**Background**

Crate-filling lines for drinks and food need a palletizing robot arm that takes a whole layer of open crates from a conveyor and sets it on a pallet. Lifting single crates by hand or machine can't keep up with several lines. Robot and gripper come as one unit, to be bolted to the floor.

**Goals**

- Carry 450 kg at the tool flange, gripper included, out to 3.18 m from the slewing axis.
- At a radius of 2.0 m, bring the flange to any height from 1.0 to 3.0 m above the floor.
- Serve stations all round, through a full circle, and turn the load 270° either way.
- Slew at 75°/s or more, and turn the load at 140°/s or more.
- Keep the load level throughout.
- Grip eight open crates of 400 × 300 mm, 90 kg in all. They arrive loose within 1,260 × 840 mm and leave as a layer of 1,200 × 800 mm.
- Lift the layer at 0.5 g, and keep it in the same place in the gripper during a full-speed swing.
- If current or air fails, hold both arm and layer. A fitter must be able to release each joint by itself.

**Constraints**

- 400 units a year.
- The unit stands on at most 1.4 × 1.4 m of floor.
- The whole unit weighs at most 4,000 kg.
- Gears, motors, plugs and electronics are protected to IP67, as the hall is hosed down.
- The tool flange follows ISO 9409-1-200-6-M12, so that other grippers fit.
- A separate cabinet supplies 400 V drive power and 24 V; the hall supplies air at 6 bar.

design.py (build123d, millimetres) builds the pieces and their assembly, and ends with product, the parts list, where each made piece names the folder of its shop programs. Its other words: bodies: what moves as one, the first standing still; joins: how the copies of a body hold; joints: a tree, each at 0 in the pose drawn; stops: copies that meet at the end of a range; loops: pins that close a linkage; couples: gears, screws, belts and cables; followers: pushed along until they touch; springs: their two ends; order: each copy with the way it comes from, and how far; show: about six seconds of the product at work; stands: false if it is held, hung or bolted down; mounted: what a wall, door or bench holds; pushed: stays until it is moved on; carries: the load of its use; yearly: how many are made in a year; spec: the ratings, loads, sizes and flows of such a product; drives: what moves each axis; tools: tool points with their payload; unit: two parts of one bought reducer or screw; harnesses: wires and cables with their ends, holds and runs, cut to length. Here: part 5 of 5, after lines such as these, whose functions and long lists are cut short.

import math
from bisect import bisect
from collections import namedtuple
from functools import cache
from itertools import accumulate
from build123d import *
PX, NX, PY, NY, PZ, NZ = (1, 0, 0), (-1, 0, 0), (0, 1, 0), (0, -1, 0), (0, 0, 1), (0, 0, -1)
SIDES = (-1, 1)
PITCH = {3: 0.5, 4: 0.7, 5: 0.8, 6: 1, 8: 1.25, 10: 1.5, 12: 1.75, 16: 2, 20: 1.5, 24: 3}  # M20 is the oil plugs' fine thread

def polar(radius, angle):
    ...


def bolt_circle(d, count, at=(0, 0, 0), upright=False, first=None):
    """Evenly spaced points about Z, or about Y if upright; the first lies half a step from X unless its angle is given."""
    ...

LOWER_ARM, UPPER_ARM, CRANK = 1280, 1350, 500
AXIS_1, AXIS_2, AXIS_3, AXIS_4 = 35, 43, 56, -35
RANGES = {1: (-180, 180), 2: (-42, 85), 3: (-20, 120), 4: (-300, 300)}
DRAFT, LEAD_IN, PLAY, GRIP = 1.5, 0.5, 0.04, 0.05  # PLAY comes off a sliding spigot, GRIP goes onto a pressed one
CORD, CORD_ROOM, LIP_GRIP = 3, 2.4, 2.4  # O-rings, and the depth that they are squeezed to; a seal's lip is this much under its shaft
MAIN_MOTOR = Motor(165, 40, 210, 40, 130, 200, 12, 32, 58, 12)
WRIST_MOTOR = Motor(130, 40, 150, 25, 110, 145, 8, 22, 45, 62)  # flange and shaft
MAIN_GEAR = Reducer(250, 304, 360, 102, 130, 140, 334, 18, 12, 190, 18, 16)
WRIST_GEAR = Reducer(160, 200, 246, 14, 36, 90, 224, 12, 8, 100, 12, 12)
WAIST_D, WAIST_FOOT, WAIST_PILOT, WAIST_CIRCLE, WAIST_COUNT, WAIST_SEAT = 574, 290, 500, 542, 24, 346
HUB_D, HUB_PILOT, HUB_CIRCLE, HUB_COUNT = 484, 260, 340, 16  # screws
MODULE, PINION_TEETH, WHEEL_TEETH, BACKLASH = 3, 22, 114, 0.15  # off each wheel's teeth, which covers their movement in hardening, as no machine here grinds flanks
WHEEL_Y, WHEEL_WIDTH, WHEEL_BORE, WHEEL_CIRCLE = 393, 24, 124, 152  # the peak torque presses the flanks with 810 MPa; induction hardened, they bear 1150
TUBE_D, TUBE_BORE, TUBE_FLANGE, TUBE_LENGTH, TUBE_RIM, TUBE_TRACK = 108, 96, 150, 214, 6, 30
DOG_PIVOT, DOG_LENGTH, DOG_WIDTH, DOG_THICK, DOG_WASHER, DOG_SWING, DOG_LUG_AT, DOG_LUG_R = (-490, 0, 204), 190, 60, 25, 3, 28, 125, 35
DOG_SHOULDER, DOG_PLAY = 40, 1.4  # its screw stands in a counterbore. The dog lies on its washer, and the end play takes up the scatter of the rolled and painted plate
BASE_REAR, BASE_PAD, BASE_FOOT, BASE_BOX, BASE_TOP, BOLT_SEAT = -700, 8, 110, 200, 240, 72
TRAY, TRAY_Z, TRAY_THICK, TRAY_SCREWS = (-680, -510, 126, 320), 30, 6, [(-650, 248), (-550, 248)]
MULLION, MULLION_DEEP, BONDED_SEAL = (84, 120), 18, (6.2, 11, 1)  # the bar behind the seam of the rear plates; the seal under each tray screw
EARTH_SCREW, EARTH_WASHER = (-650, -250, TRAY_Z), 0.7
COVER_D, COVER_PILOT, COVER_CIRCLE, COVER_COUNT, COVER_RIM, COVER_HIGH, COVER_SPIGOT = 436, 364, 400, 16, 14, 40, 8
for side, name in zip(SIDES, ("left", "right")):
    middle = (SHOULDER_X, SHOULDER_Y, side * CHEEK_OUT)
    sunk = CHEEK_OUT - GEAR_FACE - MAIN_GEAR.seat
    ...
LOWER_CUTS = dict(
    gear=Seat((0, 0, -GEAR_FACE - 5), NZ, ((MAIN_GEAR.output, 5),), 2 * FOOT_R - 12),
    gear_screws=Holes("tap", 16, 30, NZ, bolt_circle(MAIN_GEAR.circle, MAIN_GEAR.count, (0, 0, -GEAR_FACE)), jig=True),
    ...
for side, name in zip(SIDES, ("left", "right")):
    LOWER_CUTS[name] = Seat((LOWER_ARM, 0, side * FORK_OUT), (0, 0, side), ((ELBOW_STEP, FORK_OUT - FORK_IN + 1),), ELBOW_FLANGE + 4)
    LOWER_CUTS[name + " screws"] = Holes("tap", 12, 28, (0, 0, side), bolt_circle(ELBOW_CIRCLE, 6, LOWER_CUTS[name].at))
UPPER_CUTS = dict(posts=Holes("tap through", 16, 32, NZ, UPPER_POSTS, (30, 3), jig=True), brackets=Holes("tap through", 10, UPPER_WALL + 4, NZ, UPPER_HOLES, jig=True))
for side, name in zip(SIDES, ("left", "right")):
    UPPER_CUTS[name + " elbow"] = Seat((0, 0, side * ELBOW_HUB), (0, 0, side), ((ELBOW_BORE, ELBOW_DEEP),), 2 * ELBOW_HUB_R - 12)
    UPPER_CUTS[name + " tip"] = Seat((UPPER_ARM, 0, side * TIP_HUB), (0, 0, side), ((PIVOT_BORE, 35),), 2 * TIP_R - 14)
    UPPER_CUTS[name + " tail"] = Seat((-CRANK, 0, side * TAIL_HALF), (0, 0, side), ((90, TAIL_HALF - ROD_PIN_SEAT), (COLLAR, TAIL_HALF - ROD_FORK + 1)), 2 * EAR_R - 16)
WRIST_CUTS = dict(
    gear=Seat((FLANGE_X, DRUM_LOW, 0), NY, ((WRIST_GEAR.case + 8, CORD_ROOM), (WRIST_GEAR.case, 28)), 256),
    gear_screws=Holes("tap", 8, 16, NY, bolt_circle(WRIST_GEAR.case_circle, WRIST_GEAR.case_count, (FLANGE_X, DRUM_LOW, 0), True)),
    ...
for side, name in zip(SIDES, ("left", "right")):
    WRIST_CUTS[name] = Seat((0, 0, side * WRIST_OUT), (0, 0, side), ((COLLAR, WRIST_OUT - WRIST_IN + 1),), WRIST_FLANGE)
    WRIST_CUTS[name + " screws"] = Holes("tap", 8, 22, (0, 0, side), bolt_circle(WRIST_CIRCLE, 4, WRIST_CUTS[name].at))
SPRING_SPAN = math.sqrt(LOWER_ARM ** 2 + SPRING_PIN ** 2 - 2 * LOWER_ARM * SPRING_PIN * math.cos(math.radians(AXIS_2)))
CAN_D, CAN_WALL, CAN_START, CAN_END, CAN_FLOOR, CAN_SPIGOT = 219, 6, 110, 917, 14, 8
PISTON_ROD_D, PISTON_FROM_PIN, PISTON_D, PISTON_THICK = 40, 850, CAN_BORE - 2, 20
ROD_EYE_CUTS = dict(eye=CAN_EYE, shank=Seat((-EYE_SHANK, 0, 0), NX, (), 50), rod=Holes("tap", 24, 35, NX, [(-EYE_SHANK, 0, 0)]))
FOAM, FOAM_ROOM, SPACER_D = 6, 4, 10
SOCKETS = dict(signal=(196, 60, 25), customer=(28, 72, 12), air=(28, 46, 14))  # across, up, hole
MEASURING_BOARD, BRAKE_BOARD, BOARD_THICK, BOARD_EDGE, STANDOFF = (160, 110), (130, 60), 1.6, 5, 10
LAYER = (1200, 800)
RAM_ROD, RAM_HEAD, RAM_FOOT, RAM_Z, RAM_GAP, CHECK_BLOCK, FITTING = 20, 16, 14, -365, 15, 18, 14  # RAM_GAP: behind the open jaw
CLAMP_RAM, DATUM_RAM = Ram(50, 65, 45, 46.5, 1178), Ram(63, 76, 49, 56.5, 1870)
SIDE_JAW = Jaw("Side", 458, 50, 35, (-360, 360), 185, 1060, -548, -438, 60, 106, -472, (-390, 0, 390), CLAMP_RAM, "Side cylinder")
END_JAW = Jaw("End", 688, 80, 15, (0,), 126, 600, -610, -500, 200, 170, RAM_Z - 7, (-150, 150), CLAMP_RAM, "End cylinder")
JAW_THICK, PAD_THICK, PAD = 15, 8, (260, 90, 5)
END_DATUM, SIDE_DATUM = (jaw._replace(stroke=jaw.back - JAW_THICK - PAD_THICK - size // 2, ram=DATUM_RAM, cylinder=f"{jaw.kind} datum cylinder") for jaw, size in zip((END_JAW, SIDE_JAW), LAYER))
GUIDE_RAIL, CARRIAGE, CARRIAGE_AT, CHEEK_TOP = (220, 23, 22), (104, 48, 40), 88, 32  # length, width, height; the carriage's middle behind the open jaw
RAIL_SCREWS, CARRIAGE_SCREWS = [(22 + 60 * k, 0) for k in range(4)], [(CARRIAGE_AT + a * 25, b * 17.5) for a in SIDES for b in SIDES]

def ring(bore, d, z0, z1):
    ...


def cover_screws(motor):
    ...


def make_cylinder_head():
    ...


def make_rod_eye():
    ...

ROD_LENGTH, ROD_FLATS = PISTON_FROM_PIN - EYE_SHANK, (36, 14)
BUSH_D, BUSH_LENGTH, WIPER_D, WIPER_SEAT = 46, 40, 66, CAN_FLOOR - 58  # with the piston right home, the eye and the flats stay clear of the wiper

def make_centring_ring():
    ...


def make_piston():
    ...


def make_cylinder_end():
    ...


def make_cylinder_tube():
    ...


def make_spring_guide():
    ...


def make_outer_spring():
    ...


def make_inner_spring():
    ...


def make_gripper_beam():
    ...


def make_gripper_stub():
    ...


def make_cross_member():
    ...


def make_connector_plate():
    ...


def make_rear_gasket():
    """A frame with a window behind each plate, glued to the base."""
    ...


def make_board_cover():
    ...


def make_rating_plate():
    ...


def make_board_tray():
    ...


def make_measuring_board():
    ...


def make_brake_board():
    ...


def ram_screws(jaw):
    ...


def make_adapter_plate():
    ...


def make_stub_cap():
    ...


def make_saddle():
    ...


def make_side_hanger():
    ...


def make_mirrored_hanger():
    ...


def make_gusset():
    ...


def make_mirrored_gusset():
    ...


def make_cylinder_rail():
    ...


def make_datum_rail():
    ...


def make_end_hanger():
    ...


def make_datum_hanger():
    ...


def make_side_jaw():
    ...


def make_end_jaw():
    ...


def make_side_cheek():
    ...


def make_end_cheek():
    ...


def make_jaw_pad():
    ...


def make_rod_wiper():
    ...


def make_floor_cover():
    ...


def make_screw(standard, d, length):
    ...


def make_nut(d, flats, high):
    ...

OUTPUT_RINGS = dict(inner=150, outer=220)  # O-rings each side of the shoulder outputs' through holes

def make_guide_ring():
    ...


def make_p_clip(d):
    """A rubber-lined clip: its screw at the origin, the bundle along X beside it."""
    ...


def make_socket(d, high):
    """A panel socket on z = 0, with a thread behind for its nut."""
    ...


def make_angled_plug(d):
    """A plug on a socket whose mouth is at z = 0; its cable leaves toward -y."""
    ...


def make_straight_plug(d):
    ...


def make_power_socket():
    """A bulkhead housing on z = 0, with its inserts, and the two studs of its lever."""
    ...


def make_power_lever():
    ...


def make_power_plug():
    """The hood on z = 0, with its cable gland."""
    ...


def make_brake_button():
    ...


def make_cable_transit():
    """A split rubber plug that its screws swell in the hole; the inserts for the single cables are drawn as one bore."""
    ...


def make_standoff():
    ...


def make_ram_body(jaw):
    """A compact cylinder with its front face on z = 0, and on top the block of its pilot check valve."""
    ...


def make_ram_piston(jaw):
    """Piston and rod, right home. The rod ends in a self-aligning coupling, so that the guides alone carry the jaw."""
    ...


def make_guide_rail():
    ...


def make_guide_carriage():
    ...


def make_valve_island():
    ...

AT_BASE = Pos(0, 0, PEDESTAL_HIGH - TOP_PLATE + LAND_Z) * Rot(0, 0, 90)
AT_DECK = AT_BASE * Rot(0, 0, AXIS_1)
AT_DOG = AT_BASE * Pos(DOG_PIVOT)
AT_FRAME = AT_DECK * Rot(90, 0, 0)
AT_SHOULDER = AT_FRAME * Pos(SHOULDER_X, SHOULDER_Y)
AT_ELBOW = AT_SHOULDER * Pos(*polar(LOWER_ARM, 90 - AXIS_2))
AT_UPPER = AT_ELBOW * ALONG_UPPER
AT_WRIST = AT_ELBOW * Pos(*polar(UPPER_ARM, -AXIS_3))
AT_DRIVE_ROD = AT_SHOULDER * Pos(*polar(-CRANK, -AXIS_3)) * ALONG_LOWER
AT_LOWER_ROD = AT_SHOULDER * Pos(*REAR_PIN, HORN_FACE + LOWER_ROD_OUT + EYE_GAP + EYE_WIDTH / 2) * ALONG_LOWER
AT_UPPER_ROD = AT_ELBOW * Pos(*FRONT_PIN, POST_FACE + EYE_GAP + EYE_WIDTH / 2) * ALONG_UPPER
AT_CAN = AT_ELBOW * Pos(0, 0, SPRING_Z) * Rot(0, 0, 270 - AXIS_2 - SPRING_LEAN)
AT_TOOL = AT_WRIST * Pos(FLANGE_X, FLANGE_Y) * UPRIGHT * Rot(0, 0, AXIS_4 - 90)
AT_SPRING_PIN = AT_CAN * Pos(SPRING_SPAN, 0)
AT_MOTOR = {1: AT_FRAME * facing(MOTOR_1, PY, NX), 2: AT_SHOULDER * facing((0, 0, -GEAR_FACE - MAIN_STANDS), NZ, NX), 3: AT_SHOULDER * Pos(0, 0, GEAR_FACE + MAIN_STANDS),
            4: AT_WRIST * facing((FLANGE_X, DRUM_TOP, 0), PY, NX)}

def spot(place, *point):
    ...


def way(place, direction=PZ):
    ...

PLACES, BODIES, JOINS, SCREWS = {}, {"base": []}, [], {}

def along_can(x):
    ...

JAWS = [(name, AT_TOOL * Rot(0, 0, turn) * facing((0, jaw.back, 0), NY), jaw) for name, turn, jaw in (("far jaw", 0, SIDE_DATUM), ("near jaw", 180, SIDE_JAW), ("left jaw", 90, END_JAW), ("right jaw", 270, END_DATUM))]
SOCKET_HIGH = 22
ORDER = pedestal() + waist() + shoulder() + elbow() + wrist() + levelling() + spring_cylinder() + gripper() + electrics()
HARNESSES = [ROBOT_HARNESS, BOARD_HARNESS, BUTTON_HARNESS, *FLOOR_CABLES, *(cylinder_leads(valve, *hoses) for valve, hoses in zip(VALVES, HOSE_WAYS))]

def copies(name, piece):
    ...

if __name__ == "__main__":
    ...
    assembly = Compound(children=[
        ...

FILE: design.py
        PLACES["Piston"][0] * make_piston(),  # Piston-1
        PLACES["Piston nut"][0] * make_nut(24, 36, 21.5),  # Piston nut-1
        PLACES["Guide ring"][0] * make_guide_ring(),  # Guide ring-1
        PLACES["Spring guide"][0] * make_spring_guide(),  # Spring guide-1
        PLACES["Cylinder head"][0] * make_cylinder_head(),  # Cylinder head-1
        PLACES["Cylinder tube"][0] * make_cylinder_tube(),  # Cylinder tube-1
        PLACES["Outer spring"][0] * make_outer_spring(),  # Outer spring-1
        PLACES["Inner spring"][0] * make_inner_spring(),  # Inner spring-1
        PLACES["Cylinder end"][0] * make_cylinder_end(),  # Cylinder end-1
        PLACES["Guide bush"][0] * ring(PISTON_ROD_D + 0.08, BUSH_D + GRIP, 0, BUSH_LENGTH),  # Guide bush-1
        PLACES["Rod wiper"][0] * make_rod_wiper(),  # Rod wiper-1
        PLACES["Rod eye"][0] * make_rod_eye(),  # Rod eye-1
        PLACES["Adapter plate"][0] * make_adapter_plate(),  # Adapter plate-1
        *copies("Gripper beam", make_gripper_beam()),  # Gripper beam
        *copies("Gripper stub", make_gripper_stub()),  # Gripper stub
        *copies("Stub cap", make_stub_cap()),  # Stub cap
        *copies("Saddle", make_saddle()),  # Saddle
        *copies("Saddle screw", make_screw(*SCREWS["Saddle screw"])),  # Saddle screw
        *copies("Side hanger", make_side_hanger()),  # Side hanger
        *copies("Mirrored hanger", make_mirrored_hanger()),  # Mirrored hanger
        *copies("Cross member", make_cross_member()),  # Cross member
        PLACES["Cylinder rail"][0] * make_cylinder_rail(),  # Cylinder rail-1
        PLACES["Datum rail"][0] * make_datum_rail(),  # Datum rail-1
        PLACES["End hanger"][0] * make_end_hanger(),  # End hanger-1
        PLACES["Datum hanger"][0] * make_datum_hanger(),  # Datum hanger-1
        *copies("Mirrored gusset", make_mirrored_gusset()),  # Mirrored gusset
        *copies("Gusset", make_gusset()),  # Gusset
        PLACES["Centring ring"][0] * make_centring_ring(),  # Centring ring-1
        *copies("Jaw guide carriage", make_guide_carriage()),  # Jaw guide carriage
        *copies("Jaw guide rail", make_guide_rail()),  # Jaw guide rail
        *copies("Carriage screw", make_screw(*SCREWS["Carriage screw"])),  # Carriage screw
        *copies("Rail screw", make_screw(*SCREWS["Rail screw"])),  # Rail screw
        *copies("Cheek screw", make_screw(*SCREWS["Cheek screw"])),  # Cheek screw
        *copies("Side cheek", make_side_cheek()),  # Side cheek
        *copies("Side cylinder body", make_ram_body(SIDE_JAW)),  # Side cylinder body
        *copies("Side cylinder piston", make_ram_piston(SIDE_JAW)),  # Side cylinder piston
        *copies("Side cylinder screw", make_screw(*SCREWS["Side cylinder screw"])),  # Side cylinder screw
        *copies("End cheek", make_end_cheek()),  # End cheek
        *copies("End cylinder body", make_ram_body(END_JAW)),  # End cylinder body
        *copies("End cylinder piston", make_ram_piston(END_JAW)),  # End cylinder piston
        *copies("End cylinder screw", make_screw(*SCREWS["End cylinder screw"])),  # End cylinder screw
        *copies("Side datum cylinder body", make_ram_body(SIDE_DATUM)),  # Side datum cylinder body
        *copies("Side datum cylinder piston", make_ram_piston(SIDE_DATUM)),  # Side datum cylinder piston
        *copies("End datum cylinder body", make_ram_body(END_DATUM)),  # End datum cylinder body
        *copies("End datum cylinder piston", make_ram_piston(END_DATUM)),  # End datum cylinder piston
        *copies("Side jaw", make_side_jaw()),  # Side jaw
        *copies("Jaw screw", make_screw(*SCREWS["Jaw screw"])),  # Jaw screw
        *copies("Jaw pad", make_jaw_pad()),  # Jaw pad
        *copies("End jaw", make_end_jaw()),  # End jaw
        PLACES["Valve island"][0] * make_valve_island(),  # Valve island-1
        *copies("Island screw", make_screw(*SCREWS["Island screw"])),  # Island screw
        PLACES["Clip 22 mm"][0] * make_p_clip(22),  # Clip 22 mm-1
        *copies("Clip 16 mm", make_p_clip(16)),  # Clip 16 mm
        *copies("Gripper washer", ring(13, 24, 0, 2.5)),  # Gripper washer
        *copies("Gripper screw", make_screw(*SCREWS["Gripper screw"])),  # Gripper screw
        PLACES["Board tray"][0] * make_board_tray(),  # Board tray-1
        *copies("Standoff", make_standoff()),  # Standoff
        PLACES["Measuring board"][0] * make_measuring_board(),  # Measuring board-1
        PLACES["Brake board"][0] * make_brake_board(),  # Brake board-1
        *copies("Board screw", make_screw(*SCREWS["Board screw"])),  # Board screw
        PLACES["Connector plate"][0] * make_connector_plate(),  # Connector plate-1
        PLACES["Rating plate"][0] * make_rating_plate(),  # Rating plate-1
        PLACES["Rear gasket"][0] * make_rear_gasket(),  # Rear gasket-1
        PLACES["Power socket"][0] * make_power_socket(),  # Power socket-1
        PLACES["Power lever"][0] * make_power_lever(),  # Power lever-1
        *copies("Socket screw", make_screw(*SCREWS["Socket screw"])),  # Socket screw
        PLACES["Signal socket"][0] * make_socket(SOCKETS["signal"][2], SOCKET_HIGH),  # Signal socket-1
        PLACES["Panel nut M25"][0] * make_nut(25, 31, 4),  # Panel nut M25-1
        PLACES["Panel nut M12"][0] * make_nut(12, 17, 4),  # Panel nut M12-1
        PLACES["Customer socket"][0] * make_socket(SOCKETS["customer"][2], SOCKET_HIGH),  # Customer socket-1
        PLACES["Air socket"][0] * make_socket(SOCKETS["air"][2], SOCKET_HIGH),  # Air socket-1
        PLACES["Panel nut M14"][0] * make_nut(14, 20, 4),  # Panel nut M14-1
        *copies("Tray seal", ring(*BONDED_SEAL[:2], 0, BONDED_SEAL[2])),  # Tray seal
        *copies("Plate spacer", ring(6.4, SPACER_D, 0, FOAM_ROOM)),  # Plate spacer
        *copies("Tray screw", make_screw(*SCREWS["Tray screw"])),  # Tray screw
        PLACES["Earth washer"][0] * ring(6.4, 11, 0, EARTH_WASHER),  # Earth washer-1
        PLACES["Earth screw"][0] * make_screw(*SCREWS["Earth screw"]),  # Earth screw-1
        PLACES["Cable transit"][0] * make_cable_transit(),  # Cable transit-1
        *copies("Brake button", make_brake_button()),  # Brake button
        *copies("Panel nut M16", make_nut(16, 22, 4)),  # Panel nut M16
        PLACES["Board cover"][0] * make_board_cover(),  # Board cover-1
        *copies("Plate screw", make_screw(*SCREWS["Plate screw"])),  # Plate screw
        PLACES["Floor cover"][0] * make_floor_cover(),  # Floor cover-1
        *copies("Floor screw", make_screw(*SCREWS["Floor screw"])),  # Floor screw
        PLACES["Power plug"][0] * make_power_plug(),  # Power plug-1
        PLACES["Signal plug"][0] * make_angled_plug(SOCKETS["signal"][2]),  # Signal plug-1
        PLACES["Customer plug"][0] * make_straight_plug(SOCKETS["customer"][2]),  # Customer plug-1
    ])


# ======== The product
WHITE, GREY, IRON, ALLOY, MILD, LIGHT = "#eeede6 paint", "#a3a8a6 paint", "ductile iron", "alloy steel 42CrMo4", "mild steel S235", "aluminium 6061-T6"
MADE = [(IRON, WHITE, "Base, Frame, Lower arm, Upper arm, Crank, Drive rod, Lower rod, Upper rod, Link, Wrist housing, Gear cover, Rod eye"),
        ("cast steel", WHITE, "Counterweight, Cylinder head"),  # the head is steel for welding; a weight this thick can't be poured here in iron
        ("aluminium A356", WHITE, "Main motor cover, Wrist motor cover"),
        (ALLOY, "steel", "Link pin, Link spacer, Elbow spacer, Rod sleeve, Support journal, Pinion, Centre wheel"), (ALLOY, "chrome", "Piston rod"), ("stainless steel 304", "stainless steel", "Elbow shim, Wrist shim"),
        (ALLOY, WHITE, "Elbow shaft, Elbow sleeve, Wrist shaft, Rod pin, Lower rod pin, Stop post, Stop pin"),
        ("steel C45", WHITE, "Tool flange"), ("steel C45", "blackened steel", "Piston, Cable tube, Centring ring"),
        ("structural steel S355", WHITE, "Cylinder tube, Cylinder end, Stop dog"),
        ("acetal (POM)", "black plastic", "Spring guide, Eye ring"),
        ("free-cutting steel 11SMnPb30", WHITE, "Cable post"),
        ("spring steel", "blackened steel", "Outer spring, Inner spring"),
        (MILD, GREY, "Pedestal foot, Pedestal leg, Pedestal rail, Pedestal top"),
        (MILD, "zinc steel", "Connector plate, Board cover"), ("steel DC01", "zinc steel", "Floor cover"), ("foam", "black rubber", "Rear gasket"),
        (LIGHT, "aluminium", "Board tray, Adapter plate, Gripper beam, Gripper stub, Cross member, Stub cap, Saddle, Side jaw, End jaw, Side cheek, End cheek"),
        (LIGHT, "aluminium", "Side hanger, Mirrored hanger, Cylinder rail, Datum rail, End hanger, Datum hanger, Gusset, Mirrored gusset"),
        ("aluminium 5052-H32", "aluminium", "Rating plate"), ("rubber NBR", "black rubber", "Jaw pad, Rod wiper, Main motor gasket, Wrist motor gasket"), ("FR4", "green plastic", "Measuring board, Brake board")]
PIECES = {name: {"folder": name.lower().replace(" ", "_"), "material": material, "finish": finish} for material, finish, names in MADE for name in names.split(", ")}
PAINTED = ("Gear cover screw", "Main motor screw", "Wrist shaft screw", "Elbow screw", "Link pin screw", "Stop post screw", "Wrist case screw", "Main motor cover screw", "Wrist motor cover screw")
TORQUED = ("Hub screw", "Waist screw", "Wheel screw", "Main case screw", "Main output screw", "Wrist case screw", "Flange screw", "Gripper screw")  # tightened to 25, 55 and 103 kN for M8, M12 and M16
PIECES |= {name: {"bought": f"{standard} M{d}x{length}" + " 12.9" * (name in TORQUED), **({"finish": WHITE} if name in PAINTED else {})} for name, (standard, d, length) in SCREWS.items()}


def thread(d, z0, z1, male=False, pitch=None, at=(0, 0)):
    return {"male": male, "d": d, "pitch": pitch or PITCH[d], "from": [*at[:2], z0], "to": [*at[:2], z1]}


def buy(name, sold_as, grams, material="steel", finish="steel", **more):
    PIECES[name] = {"bought": sold_as, "material": material, "finish": finish, "grams": grams, **more}


def buy_unit(name, sold_as, **parts):
    """parts: grams, or grams and threads."""
    looks = dict(case=WHITE, hub=WHITE, stator="copper", brake="blackened steel", body="aluminium")
    for part, facts in parts.items():
        grams, *threads = facts if isinstance(facts, tuple) else (facts,)
        soft = part.endswith("seal")
        buy(f"{name} {part.replace('_', ' ')}", sold_as, grams, "rubber FKM" if soft else "steel", "black rubber" if soft else looks.get(part, "steel"), threads=threads)


for kind, size, sold_as, grams in (("Main", MAIN_MOTOR, "AC servo motor 400 V 6 kW, 32 N m at 1800 rpm, 95 N m peak, 4000 rpm at most, with shaft seal, resolver, thermistor and 24 V spring brake 48 N m", (5200, 11500, 5600, 3600, 250, 370, 130, 20)),
                                   ("Wrist", WRIST_MOTOR, "AC servo motor 400 V 2 kW, 9 N m at 2100 rpm, 27 N m peak, 4000 rpm at most, with shaft seal, resolver, thermistor and 24 V spring brake 12 N m", (2600, 4200, 1900, 1200, 180, 120, 70, 12))):
    buy_unit(f"{kind} motor", sold_as, case=(grams[0], *(thread(5, size.case, size.case - 14, at=p) for p in cover_screws(size))), stator=grams[1],
             rotor=(grams[2], thread(size.screw, -size.reach, 24 - size.reach)), brake=grams[3], resolver=grams[4], front_bearing=grams[5], rear_bearing=grams[6], shaft_seal=grams[7])
RATIOS = {1: 53, 2: 268.7, 3: 268.7, 4: 125}
buy_unit("Waist reducer", "hollow cycloidal reducer 7000 N m, 53:1, with main bearings", case=(62000, {"male": False, "d": 20, "pitch": 1.5, "from": [*polar(WAIST_D / 2 - 2, 150), 312], "to": [*polar(WAIST_D / 2 - 20, 150), 312]}),
         hub=(88000, *(thread(16, BASE_TOP, BASE_TOP + 32, at=p) for p in bolt_circle(HUB_CIRCLE, HUB_COUNT))),
         input=(4600, *(thread(8, WHEEL_Y, WHEEL_Y - 17, at=p) for p in bolt_circle(WHEEL_CIRCLE, 8))), bearing=3600, seal=400, tube_seal=50)
buy_unit("Main reducer", "cycloidal reducer 7000 N m, 268.7:1, with main bearings", case=17000, output=54000, input_gear=800, bearing=1800, seal=180)
buy_unit("Wrist reducer", "cycloidal reducer 1600 N m, 125:1, with main bearings", case=6800, output=(14000, *(thread(12, 0, 24, at=p) for p in bolt_circle(WRIST_GEAR.circle, WRIST_GEAR.count))), input_gear=250, bearing=450, seal=70)
buy_unit("Elbow bearing", "taper roller bearing 32016 X, 80 x 125 x 29", cup=400, cone=880)
buy_unit("Pivot bearing", "taper roller bearing 30210, 50 x 90 x 21.75", cup=178, cone=362)
buy_unit("Rod bearing", "sealed spherical roller bearing BS2-2210-2RS, 50 x 90 x 28", outer_ring=300, inner_ring=400)
buy_unit("Support bearing", "ball bearing 6020-2RS, 100 x 150 x 24", outer_ring=550, inner_ring=700)
for _, _, jaw in JAWS:
    buy_unit(jaw.cylinder, f"compact air cylinder ISO 21287 {jaw.ram.bore} x {jaw.stroke}, {jaw.ram.force} N at 6 bar, with pilot check valve on its closing port, position sensor and self-aligning coupling",
             body=(round((600 + 6 * jaw.stroke) * (jaw.ram.wide / CLAMP_RAM.wide) ** 2), *(thread(8, 0, -16, at=p) for p in ram_screws(jaw))), piston=(420, thread(10, jaw.mount + RAM_GAP, jaw.mount + RAM_GAP - 17)))
buy_unit("Jaw guide", "linear ball guide, size 25: long carriage HGH25HA on a rail HGR25T x 220", carriage=(690, *(thread(6, CARRIAGE[2], CARRIAGE[2] - 9, at=p) for p in CARRIAGE_SCREWS)),
         rail=(740, *(thread(6, 0, 12, at=p) for p in RAIL_SCREWS)))
for name, bore_d in (("Waist", WAIST_PILOT), ("Tube", TUBE_D), ("Cover", COVER_PILOT), ("Wrist", WRIST_GEAR.case), ("Main motor", MAIN_MOTOR.spigot), ("Wrist motor", WRIST_MOTOR.spigot),
                     ("Case", MAIN_GEAR.case), *((f"Output {name}", d) for name, d in OUTPUT_RINGS.items())):
    buy(f"{name} O-ring", f"O-ring {bore_d} x {CORD}, NBR 70", round(bore_d / 36), "rubber NBR", "black rubber")
buy("Elbow seal", "rotary shaft seal 95 x 125 x 12", 110, "rubber NBR", "black rubber")
buy("Pivot seal", "rotary shaft seal 62 x 90 x 10", 55, "rubber NBR", "black rubber")
buy("End cap", "end cover VK 90 x 10", 60, "rubber NBR", WHITE)
buy("Guide ring", "split piston guide ring, PTFE strip 9.7 x 2.5", 34, "PTFE", "brown plastic")
buy("Guide bush", "sintered bronze bush 40 x 46 x 40", 110, "sintered bronze", "bronze")
buy("Circlip", "bore circlip DIN 472 90 x 3", 31, "spring steel", "blackened steel")
buy("Support washer", "support washer DIN 988 50 x 62 x 3", 25)
buy("Earth washer", "serrated lock washer DIN 6798 A 6.4, which bites through the paint", 0.3, "spring steel", "zinc steel")
buy("Tray seal", "self-centring bonded sealing washer M6, 11 x 1, steel and NBR", 0.5, finish="zinc steel")
buy("Plate spacer", "spacer sleeve 6.4 x 10 x 4", 1.5, finish="zinc steel")
buy("Pinion washer", "shaft end washer 13 x 44 x 4", 45)
# Lock nuts, the piston rod's two threads, and all screws on shafts and links go in with thread locker; screws through the walls of the connector box with thread sealant
buy("Lock nut", "lock nut KM10, M50 x 1.5", 140, threads=[thread(50, 0, 11, pitch=1.5)])
buy("Elbow nut", "lock nut KM14, M70 x 2", 220, threads=[thread(70, 0, 12, pitch=2)])
buy("Oil plug", "magnetic screw plug DIN 910 M20 x 1.5, with sealing ring", 80, finish="blackened steel", threads=[thread(20, 0, -14, True)])
buy("Filler plug", "screw plug DIN 908 M20 x 1.5, with sealing ring", 45, finish=WHITE, threads=[thread(20, 0, -14, True)])
buy("Damper", "polyurethane stop buffer 125 x 70, 90 Shore A, stud M12", 1330, "rubber PU", "#e8e4d4 plastic", threads=[thread(12, 0, -14, True)])
buy("Front damper", "polyurethane stop buffer 125 x 70, 90 Shore A, stud M16", 1350, "rubber PU", "#e8e4d4 plastic", threads=[thread(16, 0, -18, True)])
buy("Rear damper", "polyurethane stop buffer 125 x 70 with a bonded steel cap, stud M16", 2800, "rubber PU", "#e8e4d4 plastic", threads=[thread(16, 0, -18, True)])
buy("Fold damper", "polyurethane stop buffer 80 x 50, stud M12", 430, "rubber PU", "#e8e4d4 plastic", threads=[thread(12, 0, -14, True)])
buy("Stop ring", "polyurethane buffer ring 40 x 70 x 32, 90 Shore A", 100, "rubber PU", "#e8e4d4 plastic")
buy("Dog screw", f"shoulder screw ISO 7379 20 x {DOG_SHOULDER}, M16", 205, finish=WHITE, threads=[thread(16, 0, -22, True)])
buy("Cable transit", "split round cable transit 50 mm, IP67, with a gel insert that closes round each core", 90, "rubber EPDM", "black rubber")
buy("Brake button", "momentary push button 16 mm, IP67, 24 V 5 A, with sealing ring", 25, "stainless steel 304", "stainless steel", threads=[thread(16, 0, -30, True, 1)])
buy("Panel nut M16", "hex lock nut M16x1", 6, "brass", "nickel", threads=[thread(16, 0, 4, pitch=1)])
buy("Buffer", "rubber stop buffer 50 x 30, stud M10", 110, "rubber NR", "black rubber", threads=[thread(10, 0, -12, True)])
buy("Side buffer", "rubber stop buffer 60 x 70, stud M10", 280, "rubber NR", "black rubber", threads=[thread(10, 0, -12, True)])
buy("Thread plug", "threaded blanking plug M16", 5, "PA6", "black plastic", threads=[thread(16, 0, -12, True)])
buy("Standoff", "male-female hexagon standoff M3 x 10", 2, "brass", "brass", threads=[thread(3, 0, 0.2 - TRAY_THICK, True), thread(3, STANDOFF, 3)])
buy("Valve island", "CANopen valve island, six 5/2 solenoid valves 24 V 1 W, six M8 sensor inputs, non-return valve and pressure switch at its inlet, M12 plug, push-in fittings", 1600, "aluminium", "aluminium")
for name, sold_as, grams, pitch in (("signal", "M23 panel socket, 12 contacts", 70, 1.5), ("customer", "M12 panel socket, 5 contacts", 25, 1), ("air", "bulkhead push-in fitting for 8 mm hose", 40, 1.5)):
    d = SOCKETS[name][2]
    buy(f"{name.title()} socket", sold_as, grams, "brass", "nickel", threads=[thread(d, 0, -14, True, pitch), thread(d, SOCKET_HIGH, SOCKET_HIGH - 12, True, pitch)][:1 if name == "air" else 2])
    buy(f"Panel nut M{d}", f"hex lock nut M{d}x{pitch}", d // 2, "brass", "nickel", threads=[thread(d, 0, 4, pitch=pitch)])
buy("Signal plug", "M23 angled plug, 12 contacts", 140, "zinc", "nickel", threads=[thread(25, -10, 0, pitch=1.5)])
buy("Customer plug", "M12 straight plug, 5 contacts", 20, "zinc", "black plastic", threads=[thread(12, -10, 0, pitch=1)])
HEAVY_DUTY = "size 16 B, IP67, four modules of 4 contacts 40 A 830 V for 1.5 to 6 mm2, and earth"
buy("Power socket", f"heavy-duty bulkhead socket with locking clip, {HEAVY_DUTY}", 330, "aluminium", "#8d918f paint")
buy("Power lever", PIECES["Power socket"]["bought"], 40, "PA6", "black plastic")
buy("Power plug", f"heavy-duty hood plug with M40 gland, {HEAVY_DUTY}", 480, "aluminium", "#8d918f paint")
for name in (name for name in PLACES if name.startswith("Clip ") and name not in SCREWS):
    buy(name, f"P-clip {name[5:]}, band 16 wide, rubber-lined steel, M6", 20, finish="zinc steel")
PIECES |= {"Base dowel": {"bought": "ISO2338 20x36"}, "Tool dowel": {"bought": "ISO2338 12x24"}, "Flange dowel": {"bought": "ISO2338 10x20"}, "Base washer": {"bought": "ISO7089 M24"}, "Dog washer": {"bought": "ISO7089 M20"}, "Gripper washer": {"bought": "ISO7089 M12"}, "Piston nut": {"bought": "ISO4032 M24"}}


def tapped(holes):
    return [{"male": False, "d": holes.d, "pitch": PITCH[holes.d], "from": list(Vector(p) - Vector(holes.out) * (holes.sunk or (0, 0))[1]), "to": list(Vector(p) - Vector(holes.out) * holes.depth)} for p in holes.points]


for name, holes in (("Lower arm", LOWER_CUTS["posts"]), ("Upper arm", UPPER_CUTS["posts"]), ("Wrist housing", WRIST_CUTS["posts"]), ("Rod eye", ROD_EYE_CUTS["rod"])):
    PIECES[name]["threads"] = tapped(holes)
PIECES["Cable post"]["threads"] = [thread(16, -4, -22, True)]
PIECES["Piston rod"]["threads"] = [thread(24, ROD_LENGTH + 6, ROD_LENGTH + 30, True), thread(24, 2 - PISTON_THICK, -PISTON_THICK - 26, True)]

LEFT = way(AT_FRAME, NZ)
POSE = {1: AXIS_1, 2: AXIS_2, 3: AXIS_3, 4: AXIS_4}


def hinge(name, on, moves, place, axis=LEFT, **more):
    return {"name": name, "type": "hinge", "on": on, "moves": moves, "at": spot(place), "axis": axis, **more}


def travel(axis):
    return [end - POSE[axis] for end in RANGES[axis]]

def pose(*angles, shut=False):
    grip = {name: jaw.back - JAW_THICK - PAD_THICK - LAYER[jaw.kind == "Side"] / 2 for name, _, jaw in JAWS}
    return {**{f"axis {k}": angle - POSE[k] for k, angle in zip(POSE, angles)}, **{name: stroke * shut for name, stroke in grip.items()}}


RAMS = {name: [f"{jaw.cylinder} {part}-1" for part in ("body", "piston")] for name, _, jaw in JAWS}
product = {
    "name": "Four-axis palletizing robot, 450 kg, 3.18 m, with pedestal and crate gripper",
    "yearly": 400,
    "pieces": PIECES,
    "bodies": BODIES,
    "joins": JOINS,
    # The controller keeps the arms between 20 and 160 degrees apart, so axes 2 and 3 each run their range with the other in its middle
    # Near the inner ends of the ranges a gripper this wide can meet the base and the frame; the controller's zones keep it off them
    "joints": [hinge("axis 1", "base", "frame", AT_BASE * Pos(0, 0, WAIST_SEAT), PZ, range=travel(1)),
               hinge("axis 2", "frame", "lower arm", AT_SHOULDER, range=travel(2), after={"axis 3": sum(RANGES[2]) / 2 - AXIS_3}),
               hinge("axis 3", "frame", "crank", AT_SHOULDER, range=travel(3), after={"axis 2": sum(RANGES[3]) / 2 - AXIS_2}),
               hinge("elbow", "lower arm", "upper arm", AT_ELBOW), hinge("crank pin", "crank", "drive rod", AT_DRIVE_ROD),
               hinge("link pivot", "lower arm", "link", AT_ELBOW), hinge("horn pin", "frame", "lower rod", AT_LOWER_ROD),
               hinge("wrist pivot", "upper arm", "wrist", AT_WRIST), hinge("link pin", "link", "upper rod", AT_UPPER_ROD),
               hinge("axis 4", "wrist", "tool", AT_TOOL, PZ, range=travel(4)),
               hinge("cylinder pivot", "lower arm", "cylinder", AT_CAN),
               {"name": "spring stroke", "type": "slide", "on": "cylinder", "moves": "piston", "at": spot(along_can(CAN_END)), "axis": way(AT_CAN, PX)},
               hinge("centre wheel", "frame", "centre wheel", AT_DECK * Pos(0, 0, WHEEL_Y), PZ),
               *(hinge(f"rotor {k}", "wrist" if k == 4 else "frame", f"rotor {k}", at, way(at)) for k, at in AT_MOTOR.items()),
               hinge("stop dog", "base", "stop dog", AT_DOG * Pos(0, 0, DOG_WASHER + DOG_THICK / 2), PZ, range=[-DOG_SWING, DOG_SWING]),
               *({"name": name, "type": "slide", "on": "tool", "moves": name, "at": spot(face, 0, jaw.guide, -CARRIAGE_AT), "axis": way(face), "range": [0, jaw.stroke]} for name, face, jaw in JAWS)],
    "stops": [*({"joint": name, "at": end, "between": RAMS[name][::-1]} for name, _, jaw in JAWS for end in (0, jaw.stroke)),
              *({"joint": "stop dog", "at": side * DOG_SWING, "between": ["Stop dog-1", "Base-1"]} for side in SIDES)],
    "followers": [{"joint": "stop dog", "between": ["Stop dog-1", "Stop ring-1"], "pushed": True}],
    "loops": [{"between": ["drive rod", "upper arm"], "at": spot(AT_UPPER, -CRANK, 0, 0), "axis": LEFT}, {"between": ["lower rod", "link"], "at": spot(AT_LOWER_ROD, LOWER_ARM, 0, 0), "axis": LEFT},
              {"between": ["upper rod", "wrist"], "at": spot(AT_UPPER_ROD, UPPER_ARM, 0, 0), "axis": LEFT}, {"between": ["piston", "frame"], "at": spot(AT_SPRING_PIN), "axis": LEFT}],
    "couples": [{"follows": "centre wheel", "drive": "axis 1", "ratio": -RATIOS[1], "between": ["Waist reducer input-1", "Waist reducer hub-1"], "unit": True},
                {"follows": "rotor 1", "drive": "centre wheel", "ratio": -WHEEL_TEETH / PINION_TEETH, "between": ["Pinion-1", "Centre wheel-1"]},
                {"follows": "rotor 2", "drive": "axis 2", "ratio": RATIOS[2], "between": ["Main reducer input gear-1", "Main reducer output-1"], "unit": True},
                {"follows": "rotor 3", "drive": "axis 3", "ratio": -RATIOS[3], "between": ["Main reducer input gear-2", "Main reducer output-2"], "unit": True},
                {"follows": "rotor 4", "drive": "axis 4", "ratio": RATIOS[4], "between": ["Wrist reducer input gear-1", "Wrist reducer output-1"], "unit": True}],
    # The two springs are wound in opposite hands, with ground ends, shot-peened and preset. The full stroke takes the outer one from 300 to 700 MPa, and the inner one from 290 to 730
    "springs": [{"copy": f"{name} spring-1", "from": ["piston", spot(along_can(SPRING_SPAN - PISTON_FROM_PIN))], "to": ["cylinder", spot(along_can(CAN_END - CAN_SPIGOT))]} for name in ("Outer", "Inner")],
    # Motor torque x ratio x 0.85, or the reducer's rating where that is less. Rated is the torque's root mean square over a cycle, whose mean speed is under
    # the motors' rated speed; top speed (3890 rpm, 3330 on axis 4) lasts only between speeding up and braking
    "drives": [*({"joint": f"axis {k}", "by": [f"Main motor stator-{k}", f"Main motor rotor-{k}"], "rated": 7000, "peak": 17500, "speed": 85, "brake": True} for k in (1, 2, 3)),
               {"joint": "axis 4", "by": ["Wrist motor stator-1", "Wrist motor rotor-1"], "rated": 950, "peak": 2850, "speed": 160, "brake": True},
               *({"joint": name, "by": RAMS[name], "rated": round(0.9 * jaw.ram.force) * len(jaw.rams), "peak": jaw.ram.force * len(jaw.rams), "speed": 200} for name, _, jaw in JAWS)],
    "tools": [{"on": "Tool flange-1", "at": spot(AT_TOOL), "payload_kg": 450}],
    "harnesses": HARNESSES,
    # The cable clips are listed before their harnesses; a fitter closes them round the laid cable
    "order": ORDER,
    "show": [{"move": pose(*POSE.values(), shut=True), "seconds": 0.4}, {"move": pose(35, 25, 25, -35, shut=True), "seconds": 0.9}, {"move": pose(-100, 5, 25, 10, shut=True), "seconds": 1.8},
             {"move": pose(-100, 52, 78, 10, shut=True), "seconds": 1}, {"move": pose(-100, 52, 78, 10), "seconds": 0.4}, {"move": pose(-100, 5, 5, 10), "seconds": 1},
             {"move": pose(35, 25, 25, -35), "seconds": 1.7}, {"move": pose(*POSE.values()), "seconds": 0.7}],
    "stands": False,
    "mounted": [f"Pedestal foot-{k}" for k in range(1, 5)],  # the floor anchors belong to the building
    "carries": [{"on": ["Tool flange-1"], "newtons": 4400}],
    # IP67 holds for gears, motors, plugs and the connector box with the boards. The cable way through axis 1 holds only unbroken cores, and drains through the floor cover
    "spec": {"grams": 3230000, "volts": 400, "ip": 67, "mates": [["Tool flange-1", "PCD 200"]]},
}
